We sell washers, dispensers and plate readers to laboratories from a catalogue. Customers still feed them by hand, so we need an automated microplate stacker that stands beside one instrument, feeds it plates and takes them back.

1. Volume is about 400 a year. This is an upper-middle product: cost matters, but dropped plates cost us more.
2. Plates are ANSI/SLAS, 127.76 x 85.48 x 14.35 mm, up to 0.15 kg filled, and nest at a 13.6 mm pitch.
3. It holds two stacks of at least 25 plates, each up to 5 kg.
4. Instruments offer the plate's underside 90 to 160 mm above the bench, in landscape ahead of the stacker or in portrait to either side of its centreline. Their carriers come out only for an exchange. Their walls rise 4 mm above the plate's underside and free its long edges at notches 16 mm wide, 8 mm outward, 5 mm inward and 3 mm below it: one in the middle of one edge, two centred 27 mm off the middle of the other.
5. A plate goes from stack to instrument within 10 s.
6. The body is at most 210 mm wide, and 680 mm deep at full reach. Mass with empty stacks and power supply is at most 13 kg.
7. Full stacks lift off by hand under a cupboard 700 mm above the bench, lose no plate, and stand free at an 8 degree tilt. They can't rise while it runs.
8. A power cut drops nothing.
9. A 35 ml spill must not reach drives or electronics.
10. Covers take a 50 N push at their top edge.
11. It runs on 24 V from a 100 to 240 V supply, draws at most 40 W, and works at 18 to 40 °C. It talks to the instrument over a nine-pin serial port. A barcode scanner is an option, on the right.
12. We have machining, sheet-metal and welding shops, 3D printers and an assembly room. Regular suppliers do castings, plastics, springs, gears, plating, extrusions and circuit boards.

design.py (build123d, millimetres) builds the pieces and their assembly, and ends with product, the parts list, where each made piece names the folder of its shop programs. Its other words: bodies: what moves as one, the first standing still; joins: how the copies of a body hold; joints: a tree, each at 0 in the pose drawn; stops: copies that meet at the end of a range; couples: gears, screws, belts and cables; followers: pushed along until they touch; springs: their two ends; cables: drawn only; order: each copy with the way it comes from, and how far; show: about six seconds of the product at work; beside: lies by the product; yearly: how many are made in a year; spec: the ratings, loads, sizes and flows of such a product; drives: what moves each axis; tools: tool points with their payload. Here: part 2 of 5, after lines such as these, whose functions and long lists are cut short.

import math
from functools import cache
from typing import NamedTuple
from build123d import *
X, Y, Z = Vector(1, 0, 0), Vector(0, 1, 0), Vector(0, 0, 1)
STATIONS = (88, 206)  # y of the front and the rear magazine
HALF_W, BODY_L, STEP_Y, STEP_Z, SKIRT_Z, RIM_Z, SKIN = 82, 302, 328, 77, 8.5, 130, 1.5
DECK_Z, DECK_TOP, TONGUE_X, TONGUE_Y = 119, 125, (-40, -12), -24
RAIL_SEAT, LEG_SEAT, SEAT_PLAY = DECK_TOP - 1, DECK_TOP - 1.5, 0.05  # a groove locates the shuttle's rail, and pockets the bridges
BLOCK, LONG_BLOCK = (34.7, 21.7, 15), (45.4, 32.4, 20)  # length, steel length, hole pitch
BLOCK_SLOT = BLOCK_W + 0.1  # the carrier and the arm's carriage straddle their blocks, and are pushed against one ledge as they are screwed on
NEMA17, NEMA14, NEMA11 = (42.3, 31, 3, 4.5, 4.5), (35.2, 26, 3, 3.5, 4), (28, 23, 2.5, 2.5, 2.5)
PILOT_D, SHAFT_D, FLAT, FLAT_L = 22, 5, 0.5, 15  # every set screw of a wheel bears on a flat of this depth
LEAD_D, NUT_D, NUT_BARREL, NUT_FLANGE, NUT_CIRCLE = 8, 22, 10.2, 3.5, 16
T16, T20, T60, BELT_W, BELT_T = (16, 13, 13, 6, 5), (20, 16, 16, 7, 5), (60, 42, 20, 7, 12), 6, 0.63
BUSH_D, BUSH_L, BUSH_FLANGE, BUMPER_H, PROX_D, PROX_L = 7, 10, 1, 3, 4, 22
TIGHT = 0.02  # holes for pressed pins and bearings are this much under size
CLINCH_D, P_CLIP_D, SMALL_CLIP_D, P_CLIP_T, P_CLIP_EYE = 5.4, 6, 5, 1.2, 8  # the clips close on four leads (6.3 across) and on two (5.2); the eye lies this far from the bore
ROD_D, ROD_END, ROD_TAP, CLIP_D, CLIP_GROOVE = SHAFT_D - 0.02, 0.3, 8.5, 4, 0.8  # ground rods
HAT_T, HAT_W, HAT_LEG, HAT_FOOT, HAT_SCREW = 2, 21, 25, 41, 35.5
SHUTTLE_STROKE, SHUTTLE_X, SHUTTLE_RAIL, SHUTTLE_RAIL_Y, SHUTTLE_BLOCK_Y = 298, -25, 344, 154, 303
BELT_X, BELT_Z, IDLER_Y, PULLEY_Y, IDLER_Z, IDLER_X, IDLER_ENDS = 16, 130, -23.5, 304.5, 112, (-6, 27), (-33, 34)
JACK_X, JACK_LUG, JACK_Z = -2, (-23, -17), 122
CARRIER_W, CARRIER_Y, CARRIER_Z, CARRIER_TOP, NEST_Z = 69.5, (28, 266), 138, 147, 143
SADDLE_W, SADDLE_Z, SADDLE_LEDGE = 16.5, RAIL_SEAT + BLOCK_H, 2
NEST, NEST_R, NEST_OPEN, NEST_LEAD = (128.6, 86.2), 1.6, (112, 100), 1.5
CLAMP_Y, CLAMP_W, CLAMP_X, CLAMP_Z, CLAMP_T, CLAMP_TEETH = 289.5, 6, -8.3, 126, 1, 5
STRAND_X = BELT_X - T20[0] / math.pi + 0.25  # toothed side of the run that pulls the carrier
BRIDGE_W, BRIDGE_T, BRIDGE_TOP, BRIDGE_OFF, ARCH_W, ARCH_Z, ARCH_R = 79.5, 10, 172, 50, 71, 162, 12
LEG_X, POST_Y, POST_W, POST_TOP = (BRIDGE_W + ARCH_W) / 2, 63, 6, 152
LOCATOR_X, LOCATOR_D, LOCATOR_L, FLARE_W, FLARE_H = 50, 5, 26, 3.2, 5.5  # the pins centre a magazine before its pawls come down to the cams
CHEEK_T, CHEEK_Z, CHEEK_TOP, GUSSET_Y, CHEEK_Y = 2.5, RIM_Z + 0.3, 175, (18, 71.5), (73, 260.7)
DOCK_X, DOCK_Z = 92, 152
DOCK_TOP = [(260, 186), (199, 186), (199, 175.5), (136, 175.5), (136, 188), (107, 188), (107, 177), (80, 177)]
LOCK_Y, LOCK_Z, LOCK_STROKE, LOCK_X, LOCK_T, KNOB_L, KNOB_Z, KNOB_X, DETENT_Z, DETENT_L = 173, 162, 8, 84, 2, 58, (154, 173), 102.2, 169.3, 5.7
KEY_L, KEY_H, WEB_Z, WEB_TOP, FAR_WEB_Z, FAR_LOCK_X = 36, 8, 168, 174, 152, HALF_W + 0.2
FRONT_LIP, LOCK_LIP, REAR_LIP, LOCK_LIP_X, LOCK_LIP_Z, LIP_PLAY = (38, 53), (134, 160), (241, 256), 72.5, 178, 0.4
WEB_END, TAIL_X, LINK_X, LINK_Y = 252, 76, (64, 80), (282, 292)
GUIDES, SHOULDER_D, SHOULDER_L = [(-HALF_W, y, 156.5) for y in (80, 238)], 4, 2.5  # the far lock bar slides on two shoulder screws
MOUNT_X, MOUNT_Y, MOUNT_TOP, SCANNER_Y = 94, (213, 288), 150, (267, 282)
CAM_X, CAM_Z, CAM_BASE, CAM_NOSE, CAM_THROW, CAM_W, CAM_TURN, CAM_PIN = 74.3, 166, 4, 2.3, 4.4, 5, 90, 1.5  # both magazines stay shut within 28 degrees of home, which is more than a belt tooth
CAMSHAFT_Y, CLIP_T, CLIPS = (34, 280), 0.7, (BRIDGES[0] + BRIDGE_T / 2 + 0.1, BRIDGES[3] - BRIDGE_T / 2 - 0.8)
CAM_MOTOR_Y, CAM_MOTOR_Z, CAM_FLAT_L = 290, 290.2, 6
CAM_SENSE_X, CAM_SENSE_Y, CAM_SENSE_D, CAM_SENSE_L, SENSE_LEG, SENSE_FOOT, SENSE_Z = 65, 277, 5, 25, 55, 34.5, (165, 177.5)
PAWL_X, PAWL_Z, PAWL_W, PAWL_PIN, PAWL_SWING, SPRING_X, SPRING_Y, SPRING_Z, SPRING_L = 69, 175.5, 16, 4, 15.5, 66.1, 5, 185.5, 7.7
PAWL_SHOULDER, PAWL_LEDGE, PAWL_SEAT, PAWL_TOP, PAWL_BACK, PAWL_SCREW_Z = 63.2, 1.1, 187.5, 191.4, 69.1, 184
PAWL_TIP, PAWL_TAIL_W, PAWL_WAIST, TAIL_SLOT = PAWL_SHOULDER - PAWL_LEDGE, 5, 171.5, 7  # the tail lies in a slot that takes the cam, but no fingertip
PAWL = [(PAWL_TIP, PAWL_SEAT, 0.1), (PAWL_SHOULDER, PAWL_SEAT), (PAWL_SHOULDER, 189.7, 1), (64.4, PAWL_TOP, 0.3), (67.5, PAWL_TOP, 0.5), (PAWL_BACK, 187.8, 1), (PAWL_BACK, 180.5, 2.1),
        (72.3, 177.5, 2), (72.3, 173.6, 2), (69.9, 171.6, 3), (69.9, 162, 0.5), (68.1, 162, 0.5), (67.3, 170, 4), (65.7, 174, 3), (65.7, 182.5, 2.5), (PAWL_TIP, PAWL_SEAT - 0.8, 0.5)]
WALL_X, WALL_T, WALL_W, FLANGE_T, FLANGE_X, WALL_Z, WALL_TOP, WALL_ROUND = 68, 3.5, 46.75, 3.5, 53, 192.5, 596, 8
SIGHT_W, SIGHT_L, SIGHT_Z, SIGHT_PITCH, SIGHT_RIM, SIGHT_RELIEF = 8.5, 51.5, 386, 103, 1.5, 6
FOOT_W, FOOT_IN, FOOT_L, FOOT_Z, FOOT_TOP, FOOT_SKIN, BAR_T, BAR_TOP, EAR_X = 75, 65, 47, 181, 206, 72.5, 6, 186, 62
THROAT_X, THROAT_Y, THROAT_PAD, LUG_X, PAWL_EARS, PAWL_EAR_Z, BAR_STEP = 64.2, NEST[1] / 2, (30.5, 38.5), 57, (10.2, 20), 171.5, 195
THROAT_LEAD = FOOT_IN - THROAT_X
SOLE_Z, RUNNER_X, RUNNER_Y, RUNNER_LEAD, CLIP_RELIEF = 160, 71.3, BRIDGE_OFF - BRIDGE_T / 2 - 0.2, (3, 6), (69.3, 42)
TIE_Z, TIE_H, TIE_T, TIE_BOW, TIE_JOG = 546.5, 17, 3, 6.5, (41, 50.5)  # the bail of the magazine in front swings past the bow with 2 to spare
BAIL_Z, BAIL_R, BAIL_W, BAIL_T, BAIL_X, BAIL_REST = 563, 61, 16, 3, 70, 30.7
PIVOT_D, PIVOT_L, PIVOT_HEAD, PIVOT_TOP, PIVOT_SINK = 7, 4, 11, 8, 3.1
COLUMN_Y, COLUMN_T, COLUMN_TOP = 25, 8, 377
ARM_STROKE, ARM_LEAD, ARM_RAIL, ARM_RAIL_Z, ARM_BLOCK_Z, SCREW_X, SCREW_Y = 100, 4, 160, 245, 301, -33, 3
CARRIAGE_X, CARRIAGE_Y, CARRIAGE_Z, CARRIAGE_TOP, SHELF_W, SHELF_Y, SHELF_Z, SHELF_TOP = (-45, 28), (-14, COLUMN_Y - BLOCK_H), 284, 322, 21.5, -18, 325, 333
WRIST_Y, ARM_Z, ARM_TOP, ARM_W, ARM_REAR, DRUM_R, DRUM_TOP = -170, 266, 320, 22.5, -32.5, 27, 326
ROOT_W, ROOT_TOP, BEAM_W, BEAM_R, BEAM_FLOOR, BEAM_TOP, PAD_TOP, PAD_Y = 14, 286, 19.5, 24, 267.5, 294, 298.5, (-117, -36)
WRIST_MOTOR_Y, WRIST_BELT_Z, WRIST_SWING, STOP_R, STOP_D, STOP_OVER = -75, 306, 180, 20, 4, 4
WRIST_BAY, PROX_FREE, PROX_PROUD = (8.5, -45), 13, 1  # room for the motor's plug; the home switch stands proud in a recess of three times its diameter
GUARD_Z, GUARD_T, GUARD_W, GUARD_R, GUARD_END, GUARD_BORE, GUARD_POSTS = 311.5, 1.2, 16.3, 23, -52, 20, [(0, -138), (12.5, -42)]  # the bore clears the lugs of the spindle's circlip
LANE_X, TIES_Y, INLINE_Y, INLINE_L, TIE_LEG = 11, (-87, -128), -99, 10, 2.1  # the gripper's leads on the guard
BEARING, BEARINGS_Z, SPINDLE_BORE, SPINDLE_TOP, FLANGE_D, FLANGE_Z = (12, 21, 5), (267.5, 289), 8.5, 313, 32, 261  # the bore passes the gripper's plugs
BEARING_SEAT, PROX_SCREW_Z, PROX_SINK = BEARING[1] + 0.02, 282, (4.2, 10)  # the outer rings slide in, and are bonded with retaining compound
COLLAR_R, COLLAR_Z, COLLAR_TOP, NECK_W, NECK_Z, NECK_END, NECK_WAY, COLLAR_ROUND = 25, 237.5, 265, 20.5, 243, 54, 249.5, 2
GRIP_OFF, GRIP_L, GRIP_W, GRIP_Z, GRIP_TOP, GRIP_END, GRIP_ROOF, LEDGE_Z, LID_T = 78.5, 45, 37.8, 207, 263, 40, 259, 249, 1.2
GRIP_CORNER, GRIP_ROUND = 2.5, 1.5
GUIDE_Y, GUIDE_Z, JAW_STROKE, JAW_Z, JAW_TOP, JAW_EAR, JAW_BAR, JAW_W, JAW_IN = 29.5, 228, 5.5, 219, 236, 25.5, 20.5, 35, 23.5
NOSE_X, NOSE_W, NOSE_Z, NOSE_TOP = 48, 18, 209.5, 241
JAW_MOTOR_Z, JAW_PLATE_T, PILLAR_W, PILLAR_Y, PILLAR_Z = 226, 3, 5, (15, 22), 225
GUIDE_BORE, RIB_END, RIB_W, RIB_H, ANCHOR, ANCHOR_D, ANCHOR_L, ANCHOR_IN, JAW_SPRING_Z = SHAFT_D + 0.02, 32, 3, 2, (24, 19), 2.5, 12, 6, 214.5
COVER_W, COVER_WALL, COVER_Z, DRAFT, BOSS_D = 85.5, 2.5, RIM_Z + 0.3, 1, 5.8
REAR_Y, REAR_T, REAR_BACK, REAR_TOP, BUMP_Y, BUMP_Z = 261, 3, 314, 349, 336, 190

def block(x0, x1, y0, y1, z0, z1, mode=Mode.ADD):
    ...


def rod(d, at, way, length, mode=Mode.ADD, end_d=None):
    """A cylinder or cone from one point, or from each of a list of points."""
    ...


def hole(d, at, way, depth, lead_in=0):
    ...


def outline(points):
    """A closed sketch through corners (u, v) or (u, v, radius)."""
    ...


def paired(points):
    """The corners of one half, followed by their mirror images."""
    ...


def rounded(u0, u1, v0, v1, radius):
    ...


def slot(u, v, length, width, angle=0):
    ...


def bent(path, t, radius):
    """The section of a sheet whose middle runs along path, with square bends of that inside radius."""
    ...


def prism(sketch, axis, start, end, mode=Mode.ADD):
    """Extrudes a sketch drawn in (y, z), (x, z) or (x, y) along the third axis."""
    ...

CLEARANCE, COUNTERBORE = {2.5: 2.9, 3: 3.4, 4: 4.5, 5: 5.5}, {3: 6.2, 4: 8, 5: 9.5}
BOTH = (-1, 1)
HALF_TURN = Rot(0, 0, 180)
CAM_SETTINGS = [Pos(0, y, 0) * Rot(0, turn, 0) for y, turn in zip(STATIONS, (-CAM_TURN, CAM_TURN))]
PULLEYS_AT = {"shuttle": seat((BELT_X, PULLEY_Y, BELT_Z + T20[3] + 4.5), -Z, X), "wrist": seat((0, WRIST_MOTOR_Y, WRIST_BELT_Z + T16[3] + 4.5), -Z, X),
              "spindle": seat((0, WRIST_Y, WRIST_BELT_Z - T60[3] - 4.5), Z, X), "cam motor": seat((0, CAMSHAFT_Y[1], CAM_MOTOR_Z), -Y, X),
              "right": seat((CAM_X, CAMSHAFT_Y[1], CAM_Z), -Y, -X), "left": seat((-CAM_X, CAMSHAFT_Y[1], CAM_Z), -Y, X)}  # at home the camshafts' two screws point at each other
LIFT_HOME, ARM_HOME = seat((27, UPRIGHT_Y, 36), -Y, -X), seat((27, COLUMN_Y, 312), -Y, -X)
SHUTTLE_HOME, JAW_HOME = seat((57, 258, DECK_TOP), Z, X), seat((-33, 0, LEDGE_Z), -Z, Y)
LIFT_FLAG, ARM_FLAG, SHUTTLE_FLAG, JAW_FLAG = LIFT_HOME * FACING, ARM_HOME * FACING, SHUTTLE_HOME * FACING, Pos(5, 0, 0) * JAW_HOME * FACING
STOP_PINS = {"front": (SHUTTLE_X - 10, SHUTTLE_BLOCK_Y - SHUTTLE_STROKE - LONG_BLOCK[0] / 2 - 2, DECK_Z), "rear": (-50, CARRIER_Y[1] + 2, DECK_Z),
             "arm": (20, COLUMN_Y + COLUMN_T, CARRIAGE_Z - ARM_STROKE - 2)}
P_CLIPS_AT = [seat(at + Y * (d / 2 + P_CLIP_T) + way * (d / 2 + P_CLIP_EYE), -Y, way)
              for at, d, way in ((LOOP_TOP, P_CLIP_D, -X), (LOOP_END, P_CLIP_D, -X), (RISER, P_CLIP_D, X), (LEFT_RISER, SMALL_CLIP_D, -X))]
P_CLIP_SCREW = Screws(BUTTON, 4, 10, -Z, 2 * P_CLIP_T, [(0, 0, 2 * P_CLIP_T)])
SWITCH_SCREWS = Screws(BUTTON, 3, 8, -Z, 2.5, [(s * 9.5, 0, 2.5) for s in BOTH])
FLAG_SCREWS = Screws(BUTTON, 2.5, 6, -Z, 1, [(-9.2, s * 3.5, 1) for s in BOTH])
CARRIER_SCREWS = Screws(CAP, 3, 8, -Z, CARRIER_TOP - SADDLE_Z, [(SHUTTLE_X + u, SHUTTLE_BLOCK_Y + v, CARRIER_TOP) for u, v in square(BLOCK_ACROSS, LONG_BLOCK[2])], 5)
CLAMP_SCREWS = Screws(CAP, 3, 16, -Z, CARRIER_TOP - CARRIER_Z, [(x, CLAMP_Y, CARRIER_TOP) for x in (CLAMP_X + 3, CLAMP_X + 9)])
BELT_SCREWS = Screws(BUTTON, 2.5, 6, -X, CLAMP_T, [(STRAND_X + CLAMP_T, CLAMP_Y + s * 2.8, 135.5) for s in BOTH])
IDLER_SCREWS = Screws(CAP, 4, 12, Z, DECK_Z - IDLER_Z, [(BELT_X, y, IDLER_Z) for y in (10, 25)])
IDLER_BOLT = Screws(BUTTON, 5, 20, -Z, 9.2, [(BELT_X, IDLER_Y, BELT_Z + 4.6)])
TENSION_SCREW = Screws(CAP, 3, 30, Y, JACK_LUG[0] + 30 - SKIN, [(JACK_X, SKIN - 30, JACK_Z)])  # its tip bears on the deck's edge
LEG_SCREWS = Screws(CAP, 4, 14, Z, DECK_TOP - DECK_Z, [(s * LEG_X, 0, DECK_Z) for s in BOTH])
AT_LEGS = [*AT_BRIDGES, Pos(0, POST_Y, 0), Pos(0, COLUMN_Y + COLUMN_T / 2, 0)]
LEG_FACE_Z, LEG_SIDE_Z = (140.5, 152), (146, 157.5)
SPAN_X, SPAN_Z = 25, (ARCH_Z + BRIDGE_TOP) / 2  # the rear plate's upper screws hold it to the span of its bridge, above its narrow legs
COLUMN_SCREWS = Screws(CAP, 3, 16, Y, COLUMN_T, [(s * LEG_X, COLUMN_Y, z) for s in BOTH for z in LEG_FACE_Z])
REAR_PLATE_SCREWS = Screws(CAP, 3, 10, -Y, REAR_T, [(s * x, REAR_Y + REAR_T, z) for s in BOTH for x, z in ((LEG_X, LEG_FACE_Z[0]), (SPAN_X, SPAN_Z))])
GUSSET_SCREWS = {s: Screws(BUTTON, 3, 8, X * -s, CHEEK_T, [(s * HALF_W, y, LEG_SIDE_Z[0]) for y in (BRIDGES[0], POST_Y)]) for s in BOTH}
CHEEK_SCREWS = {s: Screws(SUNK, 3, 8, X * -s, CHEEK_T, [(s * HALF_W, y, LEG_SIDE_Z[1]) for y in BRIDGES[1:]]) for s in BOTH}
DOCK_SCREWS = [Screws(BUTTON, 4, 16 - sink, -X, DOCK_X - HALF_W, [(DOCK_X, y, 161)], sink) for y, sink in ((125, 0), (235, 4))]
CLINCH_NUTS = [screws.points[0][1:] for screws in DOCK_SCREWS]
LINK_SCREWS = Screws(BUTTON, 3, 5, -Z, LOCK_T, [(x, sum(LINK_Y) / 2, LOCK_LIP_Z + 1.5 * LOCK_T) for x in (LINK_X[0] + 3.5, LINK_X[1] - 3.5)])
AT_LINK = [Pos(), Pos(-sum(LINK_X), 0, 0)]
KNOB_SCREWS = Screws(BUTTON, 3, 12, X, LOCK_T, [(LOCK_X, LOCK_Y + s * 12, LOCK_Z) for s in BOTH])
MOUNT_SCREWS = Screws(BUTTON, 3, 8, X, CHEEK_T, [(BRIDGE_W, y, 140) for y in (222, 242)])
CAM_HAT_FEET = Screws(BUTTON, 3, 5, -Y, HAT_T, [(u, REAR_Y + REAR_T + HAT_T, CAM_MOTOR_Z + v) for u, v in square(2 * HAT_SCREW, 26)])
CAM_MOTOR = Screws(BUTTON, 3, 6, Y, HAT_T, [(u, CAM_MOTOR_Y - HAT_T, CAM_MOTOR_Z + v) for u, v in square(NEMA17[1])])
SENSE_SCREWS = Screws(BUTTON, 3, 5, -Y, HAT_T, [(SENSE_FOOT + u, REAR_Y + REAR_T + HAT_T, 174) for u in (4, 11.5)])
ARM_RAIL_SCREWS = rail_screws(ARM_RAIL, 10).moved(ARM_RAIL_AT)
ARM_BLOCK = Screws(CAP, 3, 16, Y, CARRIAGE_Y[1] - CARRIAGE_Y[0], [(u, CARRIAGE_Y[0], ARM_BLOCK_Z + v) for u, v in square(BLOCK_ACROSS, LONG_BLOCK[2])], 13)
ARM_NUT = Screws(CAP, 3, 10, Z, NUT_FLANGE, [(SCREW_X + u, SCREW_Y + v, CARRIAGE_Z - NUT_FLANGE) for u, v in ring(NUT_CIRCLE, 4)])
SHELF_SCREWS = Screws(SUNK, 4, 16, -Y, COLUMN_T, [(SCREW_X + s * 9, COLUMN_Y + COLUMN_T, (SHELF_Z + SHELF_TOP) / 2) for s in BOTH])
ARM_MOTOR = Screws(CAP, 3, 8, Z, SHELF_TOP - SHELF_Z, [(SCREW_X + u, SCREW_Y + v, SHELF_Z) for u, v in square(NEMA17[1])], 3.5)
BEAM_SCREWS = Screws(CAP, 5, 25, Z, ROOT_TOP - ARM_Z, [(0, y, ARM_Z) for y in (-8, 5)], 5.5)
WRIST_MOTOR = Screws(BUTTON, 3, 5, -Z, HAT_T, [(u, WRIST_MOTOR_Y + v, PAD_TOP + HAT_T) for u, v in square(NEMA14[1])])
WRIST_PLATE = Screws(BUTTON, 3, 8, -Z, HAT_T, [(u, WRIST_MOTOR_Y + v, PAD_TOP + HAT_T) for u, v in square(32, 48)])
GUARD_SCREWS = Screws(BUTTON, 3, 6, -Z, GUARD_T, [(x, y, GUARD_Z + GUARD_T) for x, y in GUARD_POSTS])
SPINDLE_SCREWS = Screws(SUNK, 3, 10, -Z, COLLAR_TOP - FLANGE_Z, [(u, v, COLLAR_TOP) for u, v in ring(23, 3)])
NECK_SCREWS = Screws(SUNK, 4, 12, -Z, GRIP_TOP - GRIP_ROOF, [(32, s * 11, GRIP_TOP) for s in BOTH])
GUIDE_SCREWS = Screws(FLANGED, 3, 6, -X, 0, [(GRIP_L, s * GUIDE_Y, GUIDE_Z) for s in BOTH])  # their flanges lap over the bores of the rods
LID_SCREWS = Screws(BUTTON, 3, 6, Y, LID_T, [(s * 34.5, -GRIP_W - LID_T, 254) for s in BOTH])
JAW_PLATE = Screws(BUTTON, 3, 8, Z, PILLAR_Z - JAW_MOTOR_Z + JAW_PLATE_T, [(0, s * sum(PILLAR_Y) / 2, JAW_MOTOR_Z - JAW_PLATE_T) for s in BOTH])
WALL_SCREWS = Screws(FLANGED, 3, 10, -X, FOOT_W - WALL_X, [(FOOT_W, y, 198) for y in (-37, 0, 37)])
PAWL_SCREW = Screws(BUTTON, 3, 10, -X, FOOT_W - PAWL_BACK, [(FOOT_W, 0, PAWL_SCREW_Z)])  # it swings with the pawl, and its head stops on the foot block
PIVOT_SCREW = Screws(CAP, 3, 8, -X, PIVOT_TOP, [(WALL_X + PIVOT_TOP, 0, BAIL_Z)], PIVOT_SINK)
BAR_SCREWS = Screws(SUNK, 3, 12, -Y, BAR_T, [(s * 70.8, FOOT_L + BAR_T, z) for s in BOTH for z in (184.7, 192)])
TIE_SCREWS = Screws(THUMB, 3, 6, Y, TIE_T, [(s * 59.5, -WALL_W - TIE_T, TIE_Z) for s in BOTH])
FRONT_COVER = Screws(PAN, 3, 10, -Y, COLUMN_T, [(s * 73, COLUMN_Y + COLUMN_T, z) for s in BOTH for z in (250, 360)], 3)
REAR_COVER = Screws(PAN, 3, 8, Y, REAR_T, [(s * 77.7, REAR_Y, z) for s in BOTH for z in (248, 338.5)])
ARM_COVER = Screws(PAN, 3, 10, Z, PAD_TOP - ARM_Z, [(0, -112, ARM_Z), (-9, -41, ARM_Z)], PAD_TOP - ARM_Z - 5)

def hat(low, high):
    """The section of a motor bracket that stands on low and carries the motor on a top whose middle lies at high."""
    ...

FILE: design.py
# Shuttle

def make_carrier():
    front, rear = CARRIER_Y
    left, right, tail = SHUTTLE_X - SADDLE_W, SHUTTLE_X + SADDLE_W, SHUTTLE_BLOCK_Y + LONG_BLOCK[1] / 2
    with BuildPart() as carrier:
        prism(outline([(-CARRIER_W, front, 3), (CARRIER_W, front, 3), (CARRIER_W, rear, 2), (5, rear, 6), (5, CLAMP_Y + CLAMP_W, 2), (right, CLAMP_Y + CLAMP_W, 6),
                       (right, tail, 1), (left, tail, 1), (left, rear, 6), (-CARRIER_W, rear, 2)]), "z", CARRIER_Z, CARRIER_TOP)
        prism(rounded(left, right, tail - LONG_BLOCK[1], tail, 1), "z", SADDLE_Z - SADDLE_LEDGE, CARRIER_Z)  # the saddle squares the carrier to its rail block
        block(SHUTTLE_X - BLOCK_SLOT / 2, SHUTTLE_X + BLOCK_SLOT / 2, rear, tail, SADDLE_Z - SADDLE_LEDGE, SADDLE_Z, Mode.SUBTRACT)
        for y in STATIONS:  # nests for the ANSI/SLAS plate, open for the lift and the fingers
            with BuildSketch(Plane.XY.offset(NEST_Z)):
                with Locations((0, y)):
                    RectangleRounded(*NEST, NEST_R)
            extrude(amount=CARRIER_TOP - NEST_Z, mode=Mode.SUBTRACT)
            with BuildSketch(Plane.XY.offset(CARRIER_TOP - NEST_LEAD)):
                with Locations((0, y)):
                    RectangleRounded(*NEST, NEST_R)
            extrude(amount=NEST_LEAD, taper=-45, mode=Mode.SUBTRACT)
            prism(rounded(-NEST_OPEN[0] / 2, NEST_OPEN[0] / 2, y - NEST_OPEN[1] / 2, y + NEST_OPEN[1] / 2, 5.5), "z", CARRIER_Z, CARRIER_TOP, Mode.SUBTRACT)
        CARRIER_SCREWS.clear()
        CLAMP_SCREWS.clear()
        FLAG_SCREWS.moved(SHUTTLE_FLAG).tap(CARRIER_TOP - CARRIER_Z)
    return carrier.part


def make_belt_clamp():
    edge = BELT_Z + BELT_W / 2 + 0.3
    with BuildPart() as clamp:
        block(CLAMP_X, STRAND_X, CLAMP_Y - CLAMP_W, CLAMP_Y + CLAMP_W, CLAMP_Z, CARRIER_Z)
        block(STRAND_X - BELT_T, STRAND_X, CLAMP_Y - CLAMP_W, CLAMP_Y + CLAMP_W, CLAMP_Z, edge, Mode.SUBTRACT)
        CLAMP_SCREWS.tap(CARRIER_Z - CLAMP_Z)
        BELT_SCREWS.tap(6.5)
    return clamp.part


def make_clamp_plate():
    with BuildPart() as plate:
        prism(rounded(CLAMP_Y - CLAMP_W, CLAMP_Y + CLAMP_W, CLAMP_Z, CARRIER_Z + 1, 1), "x", STRAND_X, STRAND_X + CLAMP_T)
        with BuildSketch(Plane.YZ.offset(STRAND_X)):  # the GT2 belt's teeth lie in these slots
            with Locations((CLAMP_Y, BELT_Z)), GridLocations(2, 0, CLAMP_TEETH, 1):
                Rectangle(1.2, BELT_W + 0.3)
        extrude(amount=CLAMP_T, mode=Mode.SUBTRACT)
        BELT_SCREWS.clear()
    return plate.part


def make_idler_bracket():
    with BuildPart() as bracket:
        prism(rounded(*IDLER_X, *IDLER_ENDS, 3), "z", IDLER_Z, DECK_Z)
        rod(9, (BELT_X, IDLER_Y, DECK_Z), Z, BELT_Z - 4.6 - DECK_Z)
        prism(rounded(IDLER_X[0], 2 * JACK_X - IDLER_X[0], *JACK_LUG, 1), "z", DECK_Z, BELT_Z - 4.6)
        TENSION_SCREW.tap(JACK_LUG[1] - JACK_LUG[0])
        IDLER_BOLT.tap(BELT_Z - 4.6 - IDLER_Z)
        for x, y, _ in IDLER_SCREWS.points:  # the belt is tightened along these slots
            prism(slot(x, y, 9.5, CLEARANCE[4], 90), "z", IDLER_Z, DECK_Z, Mode.SUBTRACT)
    return bracket.part


# Dock, pawl cams and lock

def arch(width, top, corner, low=DECK_TOP):
    """A plate that stands over the way of the shuttle and its plates."""
    return outline(paired([(ARCH_W, ARCH_Z, ARCH_R), (ARCH_W, low), (width, low), (width, top, corner)]))


def make_bridge():
    with BuildPart() as bridge:
        prism(arch(BRIDGE_W, BRIDGE_TOP, 0, LEG_SEAT), "y", -BRIDGE_T / 2, BRIDGE_T / 2)
        LEG_SCREWS._replace(grip=LEG_SEAT - DECK_Z).tap()
        for s in BOTH:
            hole(BUSH_D, (s * CAM_X, -BRIDGE_T / 2, CAM_Z), Y, BRIDGE_T, 0.3)
            for z in LEG_FACE_Z:
                hole(3, (s * LEG_X, -BRIDGE_T / 2, z), Y, BRIDGE_T)
            hole(3, (s * SPAN_X, -BRIDGE_T / 2, SPAN_Z), Y, BRIDGE_T)
            for z, depth in zip(LEG_SIDE_Z, (BRIDGE_W - ARCH_W, 7.2)):
                hole(3, (s * BRIDGE_W, 0, z), X * -s, depth)
        hole(LOCATOR_D - TIGHT, (LOCATOR_X, 0, BRIDGE_TOP), -Z, BRIDGE_TOP - ARCH_Z, 0.3)
    return bridge.part


def make_post():
    t = BRIDGE_W - ARCH_W
    with BuildPart() as post:
        block(-t / 2, t / 2, -POST_W, POST_W, DECK_TOP, POST_TOP)
        hole(4, (0, 0, DECK_TOP), Z, 10.5)
        hole(3, (-t / 2, 0, LEG_SIDE_Z[0]), X, t)
    return post.part


def make_gusset():
    with BuildPart() as gusset:
        prism(rounded(*GUSSET_Y, CHEEK_Z, CHEEK_TOP, 1), "x", BRIDGE_W, HALF_W)
        GUSSET_SCREWS[1].clear()
    return gusset.part


def cheek(s):
    prism(rounded(*CHEEK_Y, CHEEK_Z, CHEEK_TOP, 1), "x", s * BRIDGE_W, s * HALF_W)
    CHEEK_SCREWS[s].clear()
    for y in STATIONS:  # room for the nose of the idle cam
        prism(rounded(y - CAM_W / 2 - 1.5, y + CAM_W / 2 + 1.5, CAM_Z - 5, CAM_Z + 5, 2), "x", s * BRIDGE_W, s * HALF_W, Mode.SUBTRACT)


def make_right_cheek():
    with BuildPart() as plate:
        cheek(1)
        hole(CLINCH_D, [(HALF_W, y, z) for y, z in CLINCH_NUTS], -X, CHEEK_T)  # M4 clinch nuts
        MOUNT_SCREWS.clear()
    return plate.part


def make_left_cheek():
    with BuildPart() as plate:
        cheek(-1)
        hole(3, GUIDES, X, CHEEK_T)
    return plate.part


def make_camshaft():
    with BuildPart() as shaft:
        rod(ROD_D, (0, CAMSHAFT_Y[0], 0), Y, CAMSHAFT_Y[1] - CAMSHAFT_Y[0])
        chamfer(shaft.edges().filter_by(GeomType.CIRCLE), ROD_END)
        for y in CLIPS:  # grooves for DIN 6799 clips
            hole(SHAFT_D, (0, y - 0.05, 0), Y, CLIP_GROOVE)
            rod(CLIP_D, (0, y - 0.05, 0), Y, CLIP_GROOVE)
        for setting in CAM_SETTINGS:
            with Locations(setting):
                Cylinder(CAM_PIN / 2, 2 * SHAFT_D, mode=Mode.SUBTRACT)
        block(FLAT - SHAFT_D / 2, -SHAFT_D, CAMSHAFT_Y[1] - CAM_FLAT_L, CAMSHAFT_Y[1], -SHAFT_D, SHAFT_D, Mode.SUBTRACT)  # clocks the pulley to the cams
    return shaft.part


def wrap(wheels):
    """The outline round circles (u, v, radius), taken anticlockwise."""
    runs = []
    for (u0, v0, r0), (u1, v1, r1) in zip(wheels, wheels[1:] + wheels[:1]):
        a = math.atan2(v1 - v0, u1 - u0) - math.acos((r0 - r1) / math.hypot(u1 - u0, v1 - v0))
        runs.append((Vector(u0 + r0 * math.cos(a), v0 + r0 * math.sin(a)), Vector(u1 + r1 * math.cos(a), v1 + r1 * math.sin(a))))
    with BuildSketch() as shape:
        with BuildLine():
            for (start, end), (after, _) in zip(runs, runs[1:] + runs[:1]):
                Line(start, end)
                TangentArc(end, after, tangent=end - start)
        make_face()
    return shape.sketch


def make_cam():
    with BuildPart() as cam:
        prism(wrap([(0, 0, CAM_BASE), (-CAM_THROW, 0, CAM_NOSE)]), "y", -CAM_W / 2, CAM_W / 2)
        hole(SHAFT_D, (0, -CAM_W / 2, 0), Y, CAM_W)
        hole(CAM_PIN, (0, 0, CAM_BASE), -Z, 2 * CAM_BASE)
    return cam.part


def make_rear_plate():
    y = REAR_Y + REAR_T
    with BuildPart() as plate:
        prism(arch(COVER_W - 0.5, REAR_TOP - 0.5, 2, COVER_Z), "y", REAR_Y, y)
        for s in BOTH:
            hole(SHAFT_D + 1, (s * CAM_X, REAR_Y, CAM_Z), Y, REAR_T)
            prism(rounded(s * (LOCK_LIP_X - 1.5), s * DOCK_X, LOCK_LIP_Z - 2, LOCK_LIP_Z + 2, 1), "y", REAR_Y, y, Mode.SUBTRACT)  # way for the lock bar
        REAR_PLATE_SCREWS.clear()
        REAR_COVER.clear()
        CAM_HAT_FEET.tap(REAR_T)
        SENSE_SCREWS.tap(REAR_T)
    return plate.part


def make_cam_bracket():
    with BuildPart() as bracket:
        prism(hat(REAR_Y + REAR_T, CAM_MOTOR_Y - HAT_T / 2), "z", CAM_MOTOR_Z - HAT_W, CAM_MOTOR_Z + HAT_W)
        hole(PILOT_D + 0.3, (0, CAM_MOTOR_Y, CAM_MOTOR_Z), -Y, HAT_T)  # NEMA 17 pilot
        CAM_MOTOR.clear()
        for x, y, z in CAM_HAT_FEET.points:  # the belt is tightened along these slots
            prism(slot(x, z, 7, CLEARANCE[3], 90), "y", y - HAT_T, y, Mode.SUBTRACT)
    return bracket.part


def make_sensor_bracket():
    foot, left = REAR_Y + REAR_T + HAT_T / 2, SENSE_LEG - HAT_T / 2
    with BuildPart() as bracket:
        prism(bent([(SENSE_FOOT, foot), (SENSE_LEG, foot), (SENSE_LEG, CAM_SENSE_Y)], HAT_T, HAT_T), "z", *SENSE_Z)
        prism(rounded(CAM_SENSE_Y - 5, CAM_SENSE_Y + 5, CAM_Z - 5, SENSE_Z[1], 4.5), "x", left, left + HAT_T)
        hole(CAM_SENSE_D + 0.3, (left, CAM_SENSE_Y, CAM_Z), X, HAT_T)
        SENSE_SCREWS.clear()
    return bracket.part


def make_dock_plate():
    floor, first, last, low = LOCK_X + LOCK_T + 0.2, LOCK_LIP[0] - LOCK_STROKE - 3, LOCK_Y + 31, WEB_Z - 1.5
    with BuildPart() as dock:
        prism(outline([(DOCK_TOP[-1][0], DOCK_Z, 1), (DOCK_TOP[0][0], DOCK_Z, 1), *[(y, z, 3.2 if z < 180 and y > 100 else 1) for y, z in DOCK_TOP]]), "x", HALF_W, DOCK_X)
        prism(outline([(first, 195), (first, low, 3.2), (142, low, 2), (142, 154, 3.2), (last, 154, 3.2), (last, low, 2), (REAR_Y, low), (REAR_Y, 195)]), "x", HALF_W, floor, Mode.SUBTRACT)
        prism(slot(LOCK_Y, LOCK_Z, KEY_L + 2 * LOCK_STROKE, KEY_H + 0.2), "x", floor, DOCK_X, Mode.SUBTRACT)
        for k in (-1, 0, 1):  # detents: rear magazine free, both locked, front magazine free
            rod(2.6, (DOCK_X, LOCK_Y + k * LOCK_STROKE, DETENT_Z), -X, 1.3, Mode.SUBTRACT, 0)
        y, z = CLINCH_NUTS[1]
        prism(slot(y + 3, z, 15, 8.6), "x", DOCK_X - DOCK_SCREWS[1].sink, DOCK_X, Mode.SUBTRACT)
        for screws in DOCK_SCREWS:
            screws.clear()
    return dock.part


def make_lock_knob():
    with BuildPart() as knob:
        prism(rounded(LOCK_Y - KNOB_L / 2, LOCK_Y + KNOB_L / 2, *KNOB_Z, 1.5), "x", DOCK_X + 0.2, KNOB_X)
        prism(slot(LOCK_Y, LOCK_Z, KEY_L, KEY_H), "x", LOCK_X + LOCK_T, DOCK_X + 0.2)
        hole(3.2, (DOCK_X + 0.2, LOCK_Y, DETENT_Z), X, 2.12 + DETENT_L)
        KNOB_SCREWS.tap()
    return knob.part


def lock_lips(s, face, lips, mount):
    """The lips that a lock bar pushes into the end bars' notches. The rear one runs on as a tail to the link."""
    mid, root, (front, rear) = s * (face + LOCK_T / 2), face - LOCK_T, LINK_Y
    for y0, y1 in (*lips, (REAR_LIP[0], WEB_END)):
        prism(bent([(mid, WEB_TOP), (mid, LOCK_LIP_Z), (s * LOCK_LIP_X, LOCK_LIP_Z)], LOCK_T, LOCK_T), "y", y0, y1)
    wider = [(root, WEB_END + 1, 0), (HALF_W, WEB_END + 3, 1)] * (root < HALF_W)
    tail = [(root, WEB_END, 0), *wider, (HALF_W, rear, 1), (LINK_X[0], rear, 1), (LINK_X[0], front, 1), (TAIL_X, front, 2),
            (TAIL_X, REAR_LIP[1], 1), (LOCK_LIP_X, REAR_LIP[1], 1), (LOCK_LIP_X, WEB_END, 0)]
    prism(outline([(s * x, y, r) for x, y, r in tail]), "z", LOCK_LIP_Z - LOCK_T / 2, LOCK_LIP_Z + LOCK_T / 2)
    LINK_SCREWS.moved(mount).tap(LOCK_T)


def make_lock_bar():
    front, rear, low = LOCK_Y - 21, LOCK_Y + 21, KNOB_Z[0] + 1
    with BuildPart() as bar:
        prism(outline([(front, low, 1), (rear, low, 1), (rear, WEB_Z, 1), (WEB_END, WEB_Z, 1), (WEB_END, WEB_TOP), (LOCK_LIP[0], WEB_TOP), (LOCK_LIP[0], WEB_Z, 1), (front, WEB_Z, 1)]),
              "x", LOCK_X, LOCK_X + LOCK_T)
        lock_lips(1, LOCK_X, [LOCK_LIP], AT_LINK[0])
        KNOB_SCREWS.clear()
    return bar.part


def make_far_lock_bar():  # holds down both end bars of each magazine on the side away from the knob
    faces = (-FAR_LOCK_X - LOCK_T, -FAR_LOCK_X)
    with BuildPart() as bar:
        prism(outline([(FRONT_LIP[0], FAR_WEB_Z, 2), (WEB_END, FAR_WEB_Z, 2), (WEB_END, WEB_TOP), (FRONT_LIP[0], WEB_TOP)]), "x", *faces)
        lock_lips(-1, FAR_LOCK_X, [FRONT_LIP, LOCK_LIP], AT_LINK[1])
        for _, y, z in GUIDES:
            prism(slot(y, z, SHOULDER_D + 2 * LOCK_STROKE + 2, SHOULDER_D + 0.2), "x", *faces, Mode.SUBTRACT)
    return bar.part


def make_lock_link():
    with BuildPart() as link:
        prism(rounded(-LINK_X[1], LINK_X[1], *LINK_Y, 1), "z", LOCK_LIP_Z + LOCK_T / 2, LOCK_LIP_Z + 1.5 * LOCK_T)
        LINK_SCREWS.moved(*AT_LINK).clear()
    return link.part


def make_scanner_mount():
    with BuildPart() as mount:
        block(HALF_W, MOUNT_X, *MOUNT_Y, CHEEK_Z, MOUNT_TOP)
        block(HALF_W, COVER_W + 0.3, REAR_Y - 0.3, MOUNT_Y[1], CHEEK_Z, MOUNT_TOP, Mode.SUBTRACT)
        MOUNT_SCREWS.tap()
        for y in SCANNER_Y:  # for the optional barcode scanner, behind the dock plate
            hole(4, (MOUNT_X - 4.1, y, MOUNT_TOP), -Z, 9)
    return mount.part


# Magazines

WALL_SECTION = paired([(WALL_W - FLANGE_T, WALL_X - WALL_T, 0.5), (WALL_W - FLANGE_T, FLANGE_X, 0.5), (WALL_W, FLANGE_X, 0.5), (WALL_W, WALL_X, WALL_T + 0.5)])


def make_magazine_wall():
    with BuildPart() as wall:
        prism(outline([(x, y, r) for y, x, r in WALL_SECTION]), "z", WALL_Z, WALL_TOP)
        prism(outline([(FLANGE_X, WALL_TOP, WALL_ROUND), (FLANGE_X, WALL_TOP - 20), (FLANGE_X - 5, WALL_TOP - 20), (FLANGE_X - 5, WALL_TOP + 5), (WALL_X, WALL_TOP + 5), (WALL_X, WALL_TOP)]),
              "y", -WALL_W, WALL_W, Mode.SUBTRACT)
        for k in (-1, 0, 1):  # sight slots
            for wider, x in ((0, WALL_X), (SIGHT_RELIEF, WALL_X - SIGHT_RIM)):
                prism(slot(0, SIGHT_Z + k * SIGHT_PITCH, SIGHT_L + wider, SIGHT_W + wider, 90), "x", WALL_X - WALL_T, x, Mode.SUBTRACT)
        WALL_SCREWS.tap(WALL_T)
        PIVOT_SCREW.tap(WALL_T)
        TIE_SCREWS.tap(FLANGE_T)
        TIE_SCREWS.moved(HALF_TURN).tap(FLANGE_T)
    return wall.part


def make_foot_block():
    """Pads and lugs form the throat, which guides the ANSI/SLAS plate within 12.7 of its corners and clears its bowed sides; two ears carry the pawl's pin.
    A runner under each ear stands on the bench, guards the pawl's tail, and leads the magazine in between the bridges."""
    (inner, outer), lead = PAWL_EARS, THROAT_LEAD
    guard = [(inner, PAWL_WAIST - 1.5, 2.1), (TAIL_SLOT / 2, PAWL_WAIST - 1.5, 0.5), (TAIL_SLOT / 2, SOLE_Z, 1)]
    ears = [(inner, FOOT_Z, 2.1), *guard, (RUNNER_Y - RUNNER_LEAD[0], SOLE_Z), (RUNNER_Y, SOLE_Z + RUNNER_LEAD[1], 2), (RUNNER_Y, PAWL_EAR_Z, 0.5),
            (outer, PAWL_EAR_Z, 2.1), (outer, FOOT_Z, 2.1)]
    lug = [(FOOT_L, FOOT_Z), (FOOT_L, WALL_Z), (THROAT_Y + lead, WALL_Z), (THROAT_Y, WALL_Z - 1.5), (THROAT_Y, FOOT_Z + 4), (THROAT_Y + 1.5, FOOT_Z)]
    pad = [(FOOT_IN, FOOT_Z), (THROAT_X, FOOT_Z + lead), (THROAT_X, WALL_Z - lead), (FOOT_IN, WALL_Z)]
    with BuildPart() as foot:
        prism(outline(paired([*ears, (FOOT_L, FOOT_Z), (FOOT_L, FOOT_TOP)])), "x", FOOT_IN, FOOT_W)
        block(FOOT_IN, WALL_X, -FOOT_L, FOOT_L, WALL_Z, FOOT_TOP, Mode.SUBTRACT)
        block(RUNNER_X, FOOT_W, -FOOT_L, FOOT_L, SOLE_Z, PAWL_EAR_Z, Mode.SUBTRACT)
        for s in BOTH:
            prism(outline(pad), "y", *sorted(s * y for y in THROAT_PAD))
            block(CLIP_RELIEF[0], FOOT_W, s * CLIP_RELIEF[1], s * FOOT_L, SOLE_Z, PAWL_EAR_Z, Mode.SUBTRACT)  # room for the camshaft's clip
            prism(outline([(s * y, z) for y, z in lug]), "x", LUG_X, FOOT_IN)
        prism(rounded(-PAWL_W / 2 - 0.4, PAWL_W / 2 + 0.4, FOOT_Z - 5, WALL_Z + 5, 2.1), "x", LUG_X, WALL_X, Mode.SUBTRACT)
        prism(rounded(-PAWL_W / 2 - 0.4, PAWL_W / 2 + 0.4, FOOT_Z - 5, WALL_Z + 0.6, 2.1), "x", WALL_X, FOOT_SKIN, Mode.SUBTRACT)
        hole(3.2, (FOOT_SKIN, SPRING_Y, SPRING_Z), X, SPRING_X + SPRING_L - FOOT_SKIN)
        prism(slot(0, FOOT_Z, 2 * (PAWL_SCREW_Z - FOOT_Z) + CLEARANCE[3], CLEARANCE[3], 90), "x", FOOT_SKIN, FOOT_W, Mode.SUBTRACT)  # way for the stop screw
        hole(PAWL_PIN - TIGHT, (PAWL_X, -outer, PAWL_Z), Y, 2 * outer)
        WALL_SCREWS.clear()
        BAR_SCREWS.tap()
        BAR_SCREWS.moved(HALF_TURN).tap()
    return foot.part


def make_end_bar():
    """Countersunk on both faces, it serves at either end. Its one slot lies on the lock's side, so the magazine goes on one way round only."""
    low, high, deep = LOCK_LIP_Z - LOCK_T / 2 - LIP_PLAY, LOCK_LIP_Z + 2, LOCK_LIP_X - 1.3
    notch = [(FOOT_W, low), (deep, low, 1.6), (deep, high, 1.6), (FOOT_W, high)]  # takes the lock's lip
    w, top = LOCATOR_D / 2 + SEAT_PLAY, ARCH_Z + LOCATOR_L + 2
    flare = paired([(w + FLARE_W, BRIDGE_TOP, 0), (w, BRIDGE_TOP + FLARE_H, 3), (w, top, 1.6)])
    with BuildPart() as bar:
        prism(outline(paired([(FOOT_W, BRIDGE_TOP), *notch, (FOOT_W, FOOT_TOP), (EAR_X, FOOT_TOP, 2), (EAR_X, BAR_STEP, 6), (LOCATOR_X - 6, BAR_STEP, 6), (LOCATOR_X - 15, BAR_TOP, 6)])),
              "y", FOOT_L, FOOT_L + BAR_T)
        prism(outline([(LOCATOR_X + u, z, r) for u, z, r in flare]), "y", FOOT_L, FOOT_L + BAR_T, Mode.SUBTRACT)
        BAR_SCREWS.clear()
        BAR_SCREWS.moved(Pos(0, 2 * BRIDGE_OFF, 0) * HALF_TURN).clear()
    return bar.part


def make_pawl():
    with BuildPart() as pawl:
        prism(outline(PAWL), "y", -PAWL_W / 2, PAWL_W / 2)
        for s in BOTH:
            block(FOOT_IN, FOOT_W, s * PAWL_TAIL_W / 2, s * PAWL_W / 2, SOLE_Z, PAWL_WAIST, Mode.SUBTRACT)
        hole(PAWL_PIN + 0.05, (PAWL_X, PAWL_W / 2, PAWL_Z), -Y, PAWL_W, 0.3)
        hole(3.2, (PAWL_BACK, SPRING_Y, SPRING_Z), -X, PAWL_BACK - SPRING_X, 0.4)  # the spring's pocket; its mouth clears the coils as the pawl tilts
        PAWL_SCREW.tap(PAWL_BACK - PAWL_TIP)
    return pawl.part


def make_tie():
    y, (start, end) = -WALL_W, TIE_JOG
    back = paired([(WALL_X, y), (end, y, 4), (start, y - TIE_BOW + TIE_T, 7)])
    front = paired([(WALL_X, y - TIE_T), (end + 0.8, y - TIE_T, 7), (start + 0.8, y - TIE_BOW, 10)])
    with BuildPart() as tie:
        prism(outline(back + front[::-1]), "z", TIE_Z - TIE_H / 2, TIE_Z + TIE_H / 2)
        prism(slot(0, TIE_Z, 2 * WALL_X, TIE_H), "y", y - TIE_BOW, y, Mode.INTERSECT)
        TIE_SCREWS.clear()
    return tie.part


def make_bail():
    with BuildPart() as bail:
        prism(bent(paired([(BAIL_X, 0), (BAIL_X, BAIL_R)]), BAIL_T, BAIL_T), "z", -BAIL_W / 2, BAIL_W / 2)
        for s in BOTH:
            rod(BAIL_W, (s * BAIL_X - BAIL_T / 2, 0, 0), X, BAIL_T)
            hole(PIVOT_D + 0.3, (s * BAIL_X - BAIL_T / 2, 0, 0), X, BAIL_T)
    return bail.part


def make_bail_pivot():
    with BuildPart() as pivot:
        rod(PIVOT_D, (0, 0, 0), Z, PIVOT_L)
        rod(PIVOT_HEAD, (0, 0, PIVOT_L), Z, PIVOT_TOP - PIVOT_L)
        chamfer(pivot.edges().sort_by(Axis.Z)[-1], 0.8)
        PIVOT_SCREW._replace(way=-Z, points=[(0, 0, PIVOT_TOP)]).clear()
    return pivot.part

# Column and arm

def make_column():
    with BuildPart() as column:
        prism(arch(BRIDGE_W, COLUMN_TOP, 3), "y", COLUMN_Y, COLUMN_Y + COLUMN_T)
        for x0, x1, z0, z1 in ((-66, -16, 176, 312), (42, 66, 176, 366), (0, 34, 336, 366), (16, 34, 192, 298)):
            prism(rounded(x0, x1, z0, z1, 6.5), "y", COLUMN_Y, COLUMN_Y + 5.5, Mode.SUBTRACT)
        prism(slot(-BRIDGE_W - 2, LOCK_LIP_Z, 2 * (BRIDGE_W - LOCK_LIP_X + 3.5), 13), "y", COLUMN_Y, COLUMN_Y + COLUMN_T, Mode.SUBTRACT)  # way for the lock's front lip
        LEG_SCREWS.moved(AT_LEGS[-1]).tap()
        for screws in (COLUMN_SCREWS, SHELF_SCREWS, FRONT_COVER):
            screws.clear()
        ARM_RAIL_SCREWS.tap(COLUMN_T)
        SWITCH_SCREWS.moved(ARM_HOME).tap(COLUMN_T)
        hole(4 - TIGHT, STOP_PINS["arm"], -Y, COLUMN_T)
        P_CLIP_SCREW.moved(P_CLIPS_AT[0], *P_CLIPS_AT[2:]).tap(COLUMN_T)
    return column.part


def make_motor_shelf():
    with BuildPart() as shelf:
        left, right = SCREW_X - SHELF_W, SCREW_X + SHELF_W
        prism(outline([(left, SHELF_Y, 6), (right, SHELF_Y, 6), (right, COLUMN_Y), (left, COLUMN_Y)]), "z", SHELF_Z, SHELF_TOP)
        hole(PILOT_D + 0.1, (SCREW_X, SCREW_Y, SHELF_TOP), -Z, 3)  # NEMA 17 pilot
        hole(LEAD_D + 2, (SCREW_X, SCREW_Y, SHELF_Z), Z, SHELF_TOP - SHELF_Z)
        ARM_MOTOR.clear()
        SHELF_SCREWS.tap()
    return shelf.part


def make_arm_carriage():
    (left, right), (front, rear), back = CARRIAGE_X, CARRIAGE_Y, CARRIAGE_Y[1] + 4
    with BuildPart() as carriage:
        prism(outline([(left, front, 4), (right, front, 2), (right, back), (left, back, 4)]), "z", CARRIAGE_Z, CARRIAGE_TOP)
        block(-BLOCK_SLOT / 2, BLOCK_SLOT / 2, rear, back, CARRIAGE_Z, CARRIAGE_TOP, Mode.SUBTRACT)  # squares it to the rail block
        block(0, right, rear, back, ARM_HOME.position.Z - 8, CARRIAGE_TOP, Mode.SUBTRACT)  # seat of the flag
        block(-ROOT_W - 0.05, ROOT_W + 0.05, front, back, CARRIAGE_Z, ROOT_TOP, Mode.SUBTRACT)  # register for the beam
        hole(NUT_BARREL + 0.3, (SCREW_X, SCREW_Y, CARRIAGE_Z), Z, CARRIAGE_TOP - CARRIAGE_Z, 0.3)
        ARM_BLOCK.clear()
        for screws in (ARM_NUT, BEAM_SCREWS, FLAG_SCREWS.moved(ARM_FLAG), P_CLIP_SCREW.moved(P_CLIPS_AT[1])):
            screws.tap()
    return carriage.part


def make_arm_beam():
    side = NEMA14[0] / 2 + 0.3
    with BuildPart() as beam:
        prism(outline(paired([(ROOT_W, CARRIAGE_Y[1]), (ROOT_W, PAD_Y[1] - 2, 6.5), (BEAM_W, PAD_Y[1] - 9, 4), (BEAM_W, WRIST_Y)])), "z", ARM_Z, PAD_TOP)
        rod(2 * BEAM_R, (0, WRIST_Y, ARM_Z), Z, PAD_TOP - ARM_Z)
        fillet([e for e in beam.edges().filter_by(Axis.Z) if abs(abs(e.center().X) - BEAM_W) < 0.1 and e.center().Y < PAD_Y[0]], 8)
        block(-BEAM_R, BEAM_R, WRIST_Y - BEAM_R, PAD_Y[0], BEAM_TOP, PAD_TOP, Mode.SUBTRACT)
        block(-BEAM_R, BEAM_R, PAD_Y[1], CARRIAGE_Y[1], ROOT_TOP, PAD_TOP, Mode.SUBTRACT)
        rod(8, (*GUARD_POSTS[0], BEAM_TOP), Z, PAD_TOP - BEAM_TOP)
        prism(rounded(-side, side, WRIST_MOTOR_Y - side - 1.5, WRIST_MOTOR_Y + side + 1.5, 4.2), "z", BEAM_FLOOR, PAD_TOP, Mode.SUBTRACT)
        for x0, x1, y in ((-WRIST_BAY[0], *WRIST_BAY), (-2, 8, -18), (4.5, 13, -141)):  # ways for the motor's plug and lead, and the home switch's lead, under the belt
            prism(rounded(x0, x1, WRIST_MOTOR_Y, y, 4.2), "z", BEAM_FLOOR, PAD_TOP, Mode.SUBTRACT)
        prism(rounded(-15, 13, -132, -118, 6.5), "z", BEAM_FLOOR, PAD_TOP, Mode.SUBTRACT)
        hole(BEARING_SEAT, (0, WRIST_Y, BEAM_TOP), -Z, BEAM_TOP - BEARINGS_Z[0], 0.5)  # seats of two 6801 bearings
        hole(BEARING[1] - 2, (0, WRIST_Y, ARM_Z), Z, BEARINGS_Z[0] - ARM_Z)
        with BuildSketch(Plane.XY.offset(ARM_Z)):  # the stop pin runs in this groove
            with BuildLine(mode=Mode.PRIVATE) as sweep:
                CenterArc((0, WRIST_Y), STOP_R, -STOP_OVER, WRIST_SWING + 2 * STOP_OVER)
            SlotArc(sweep.wire(), STOP_D + 0.6)
        extrude(amount=4, mode=Mode.SUBTRACT)
        hole(PROX_FREE, (0, WRIST_Y + STOP_R, ARM_Z), Z, 4 + PROX_PROUD)
        hole(PROX_D + 0.1, (0, WRIST_Y + STOP_R, BEAM_TOP), -Z, BEAM_TOP - ARM_Z)  # the home switch is set 0.5 over the stop pin; home lies midway between the pin's two edges
        hole(3, (BEAM_W, WRIST_Y + STOP_R, PROX_SCREW_Z), -X, BEAM_W)
        hole(PROX_SINK[0], (BEAM_W, WRIST_Y + STOP_R, PROX_SCREW_Z), -X, PROX_SINK[1])
        for screws in (BEAM_SCREWS, ARM_COVER):
            screws.clear()
        WRIST_PLATE.tap()
        hole(3, [(x, y, PAD_TOP) for x, y in GUARD_POSTS], -Z, 8.5)
    return beam.part


def make_wrist_motor_plate():
    with BuildPart() as plate:
        prism(rounded(-BEAM_W, BEAM_W, WRIST_MOTOR_Y - 28.5, WRIST_MOTOR_Y + 28.5, 3), "z", PAD_TOP, PAD_TOP + HAT_T)
        hole(PILOT_D + 0.3, (0, WRIST_MOTOR_Y, PAD_TOP), Z, HAT_T)  # NEMA 14 pilot
        WRIST_MOTOR.clear()
        for x, y, z in WRIST_PLATE.points:  # the belt is tightened along these slots
            prism(slot(x, y, 5, CLEARANCE[3], 90), "z", PAD_TOP, z, Mode.SUBTRACT)
    return plate.part


TIES_AT = [Pos(s * LANE_X, y, GUARD_Z) for s in BOTH for y in TIES_Y]


def make_belt_guard():  # the gripper's leads and their coil lie on it, clear of the belt
    x, y = GUARD_POSTS[1]
    with BuildPart() as guard:
        prism(outline([(-GUARD_W, WRIST_Y), (GUARD_W, WRIST_Y), (GUARD_W, y + 4, 3), (x - 4, y + 4, 3), (x - 4, GUARD_END, 2), (-GUARD_W, GUARD_END, 3)]), "z", GUARD_Z, GUARD_Z + GUARD_T)
        rod(2 * GUARD_R, (0, WRIST_Y, GUARD_Z), Z, GUARD_T)
        for d, at in ((GUARD_BORE, WRIST_Y), (BOSS_D + 2, ARM_COVER.points[0][1]), (T16[2] + 4, WRIST_MOTOR_Y)):
            hole(d, (0, at, GUARD_Z), Z, GUARD_T)
        with BuildSketch(Plane.XY.offset(GUARD_Z)):  # slots for the cable ties
            with Locations(*[(tie.position.X, tie.position.Y) for tie in TIES_AT]), GridLocations(2 * TIE_LEG, 0, 2, 1):
                Rectangle(1.6, 3.2)
        extrude(amount=GUARD_T, mode=Mode.SUBTRACT)
        GUARD_SCREWS.clear()
    return guard.part


PULLEY_TOP = WRIST_BELT_Z + 4.5
FAST_D, FREE_D, FAST_TOP = BEARING[0] + 0.005, BEARING[0] - 0.01, BEARINGS_Z[0] + BEARING[2]  # the lower ring is pressed on, k5; the upper slides under its wave washer
SPINDLE = [(FLANGE_D / 2, FLANGE_Z), (FLANGE_D / 2, COLLAR_TOP), (7.2, COLLAR_TOP), (7.2, BEARINGS_Z[0]), (FAST_D / 2, BEARINGS_Z[0]), (FAST_D / 2, FAST_TOP),
           (FREE_D / 2, FAST_TOP), (FREE_D / 2, SPINDLE_TOP - 0.5), (FREE_D / 2 - 0.5, SPINDLE_TOP)]
CIRCLIP_D, CIRCLIP_W, CIRCLIP_Z = 11.5, 1.1, PULLEY_TOP - 0.1  # groove for DIN 471
SPINDLE_FLAT_Z, SPINDLE_FLAT_L = PULLEYS_AT["spindle"].position.Z + T60[3] / 2, 5


def make_spindle():
    with BuildPart() as spindle:
        revolve(Plane.XZ * outline([(SPINDLE_BORE / 2, FLANGE_Z), *SPINDLE, (SPINDLE_BORE / 2, SPINDLE_TOP)]), Axis.Z)
        revolve(Plane.XZ * rounded(CIRCLIP_D / 2, BEARING[0], CIRCLIP_Z, CIRCLIP_Z + CIRCLIP_W, 0), Axis.Z, mode=Mode.SUBTRACT)
        block(BEARING[0] / 2 - FLAT, BEARING[0], -BEARING[0], BEARING[0], SPINDLE_FLAT_Z - SPINDLE_FLAT_L / 2, SPINDLE_FLAT_Z + SPINDLE_FLAT_L / 2, Mode.SUBTRACT)
        SPINDLE_SCREWS.clear()
    return spindle.part


SPACER_D, SPACER_BORE, SPACER_L = BEARING[1] - 0.1, 18.5, BEARINGS_Z[1] - BEARINGS_Z[0] - BEARING[2]


def make_bearing_spacer():
    with BuildPart() as spacer:
        rod(SPACER_D, (0, 0, 0), Z, SPACER_L)
        hole(SPACER_BORE, (0, 0, 0), Z, SPACER_L)
    return spacer.part


def make_collar():
    face = GRIP_L - GRIP_OFF
    with BuildPart() as collar:
        rod(2 * COLLAR_R, (0, 0, COLLAR_Z), Z, COLLAR_TOP - COLLAR_Z)
        fillet(collar.edges().sort_by(Axis.Z)[0], COLLAR_ROUND)
        block(face, 0, -NECK_W, NECK_W, NECK_Z, GRIP_TOP)
        fillet([e for e in collar.edges().filter_by(Axis.Z) if abs(abs(e.center().Y) - NECK_W) < 0.1 and face + 1 < e.center().X < 0], 5.5)
        prism(outline([(face, -NECK_W), (face, NECK_W), (-NECK_END, NECK_W, 7), (-NECK_END, -NECK_W, 7)]), "z", NECK_Z, GRIP_ROOF)
        hole(FLANGE_D + 0.05, (0, 0, COLLAR_TOP), -Z, COLLAR_TOP - FLANGE_Z, 0.3)  # pilot for the spindle
        hole(14, (0, 0, COLLAR_TOP), -Z, COLLAR_TOP - NECK_Z - 1)
        hole(9, (-NECK_END, 0, NECK_WAY), X, NECK_END - 2)  # the leads pass with their plugs on
        hole(STOP_D - TIGHT, (-STOP_R, 0, COLLAR_TOP), -Z, 8.5)
        SPINDLE_SCREWS.tap()
        NECK_SCREWS.moved(Pos(-GRIP_OFF, 0, 0)).tap()
    return collar.part


# Gripper

def make_gripper_housing():
    """Its two pillars locate the motor, and its reamed walls the rods, so that the pinion stands midway between the racks."""
    inner, outer = PILLAR_Y
    with BuildPart() as housing:
        prism(rounded(-GRIP_L, GRIP_L, -GRIP_W, GRIP_W, GRIP_CORNER), "z", GRIP_Z, GRIP_TOP)
        fillet(housing.edges().group_by(Axis.Z)[-1], GRIP_ROUND)
        block(-GRIP_END, GRIP_END, -GRIP_W, GRIP_W, GRIP_Z, LEDGE_Z, Mode.SUBTRACT)
        block(-GRIP_L, 0, -NECK_W - 0.1, NECK_W + 0.1, GRIP_Z, NOSE_TOP + 1, Mode.SUBTRACT)
        block(JAW_BAR, GRIP_L, -NECK_W - 0.1, NECK_W + 0.1, GRIP_Z, GRIP_ROOF, Mode.SUBTRACT)
        prism(outline(paired([(PILLAR_W, -inner, 2), (PILLAR_W, -27, 6.5), (26, -27, 6.5), (26, 27, 6.5), (PILLAR_W, 27, 6.5), (PILLAR_W, inner, 2)])), "z", LEDGE_Z, GRIP_ROOF, Mode.SUBTRACT)
        for s in BOTH:
            prism(rounded(-PILLAR_W, PILLAR_W, s * inner, s * outer, 2), "z", PILLAR_Z, LEDGE_Z)
        for side in (Pos(), HALF_TURN):
            rods = GUIDE_SCREWS.moved(side)
            hole(GUIDE_BORE, rods.points, rods.way, GRIP_L - GRIP_END)
            LID_SCREWS.moved(side).tap()
        NECK_SCREWS.clear()
        JAW_PLATE.tap()
        SWITCH_SCREWS.moved(JAW_HOME).tap()
    return housing.part


def make_gripper_cover():
    y = GRIP_W + LID_T / 2
    with BuildPart() as cover:
        prism(bent(paired([(y, GRIP_TOP - GRIP_ROUND), (y, GRIP_Z + LID_T / 2)]), LID_T, LID_T), "x", -GRIP_END + 0.2, GRIP_END - 0.2)
        LID_SCREWS.clear()
        LID_SCREWS.moved(HALF_TURN).clear()
    return cover.part
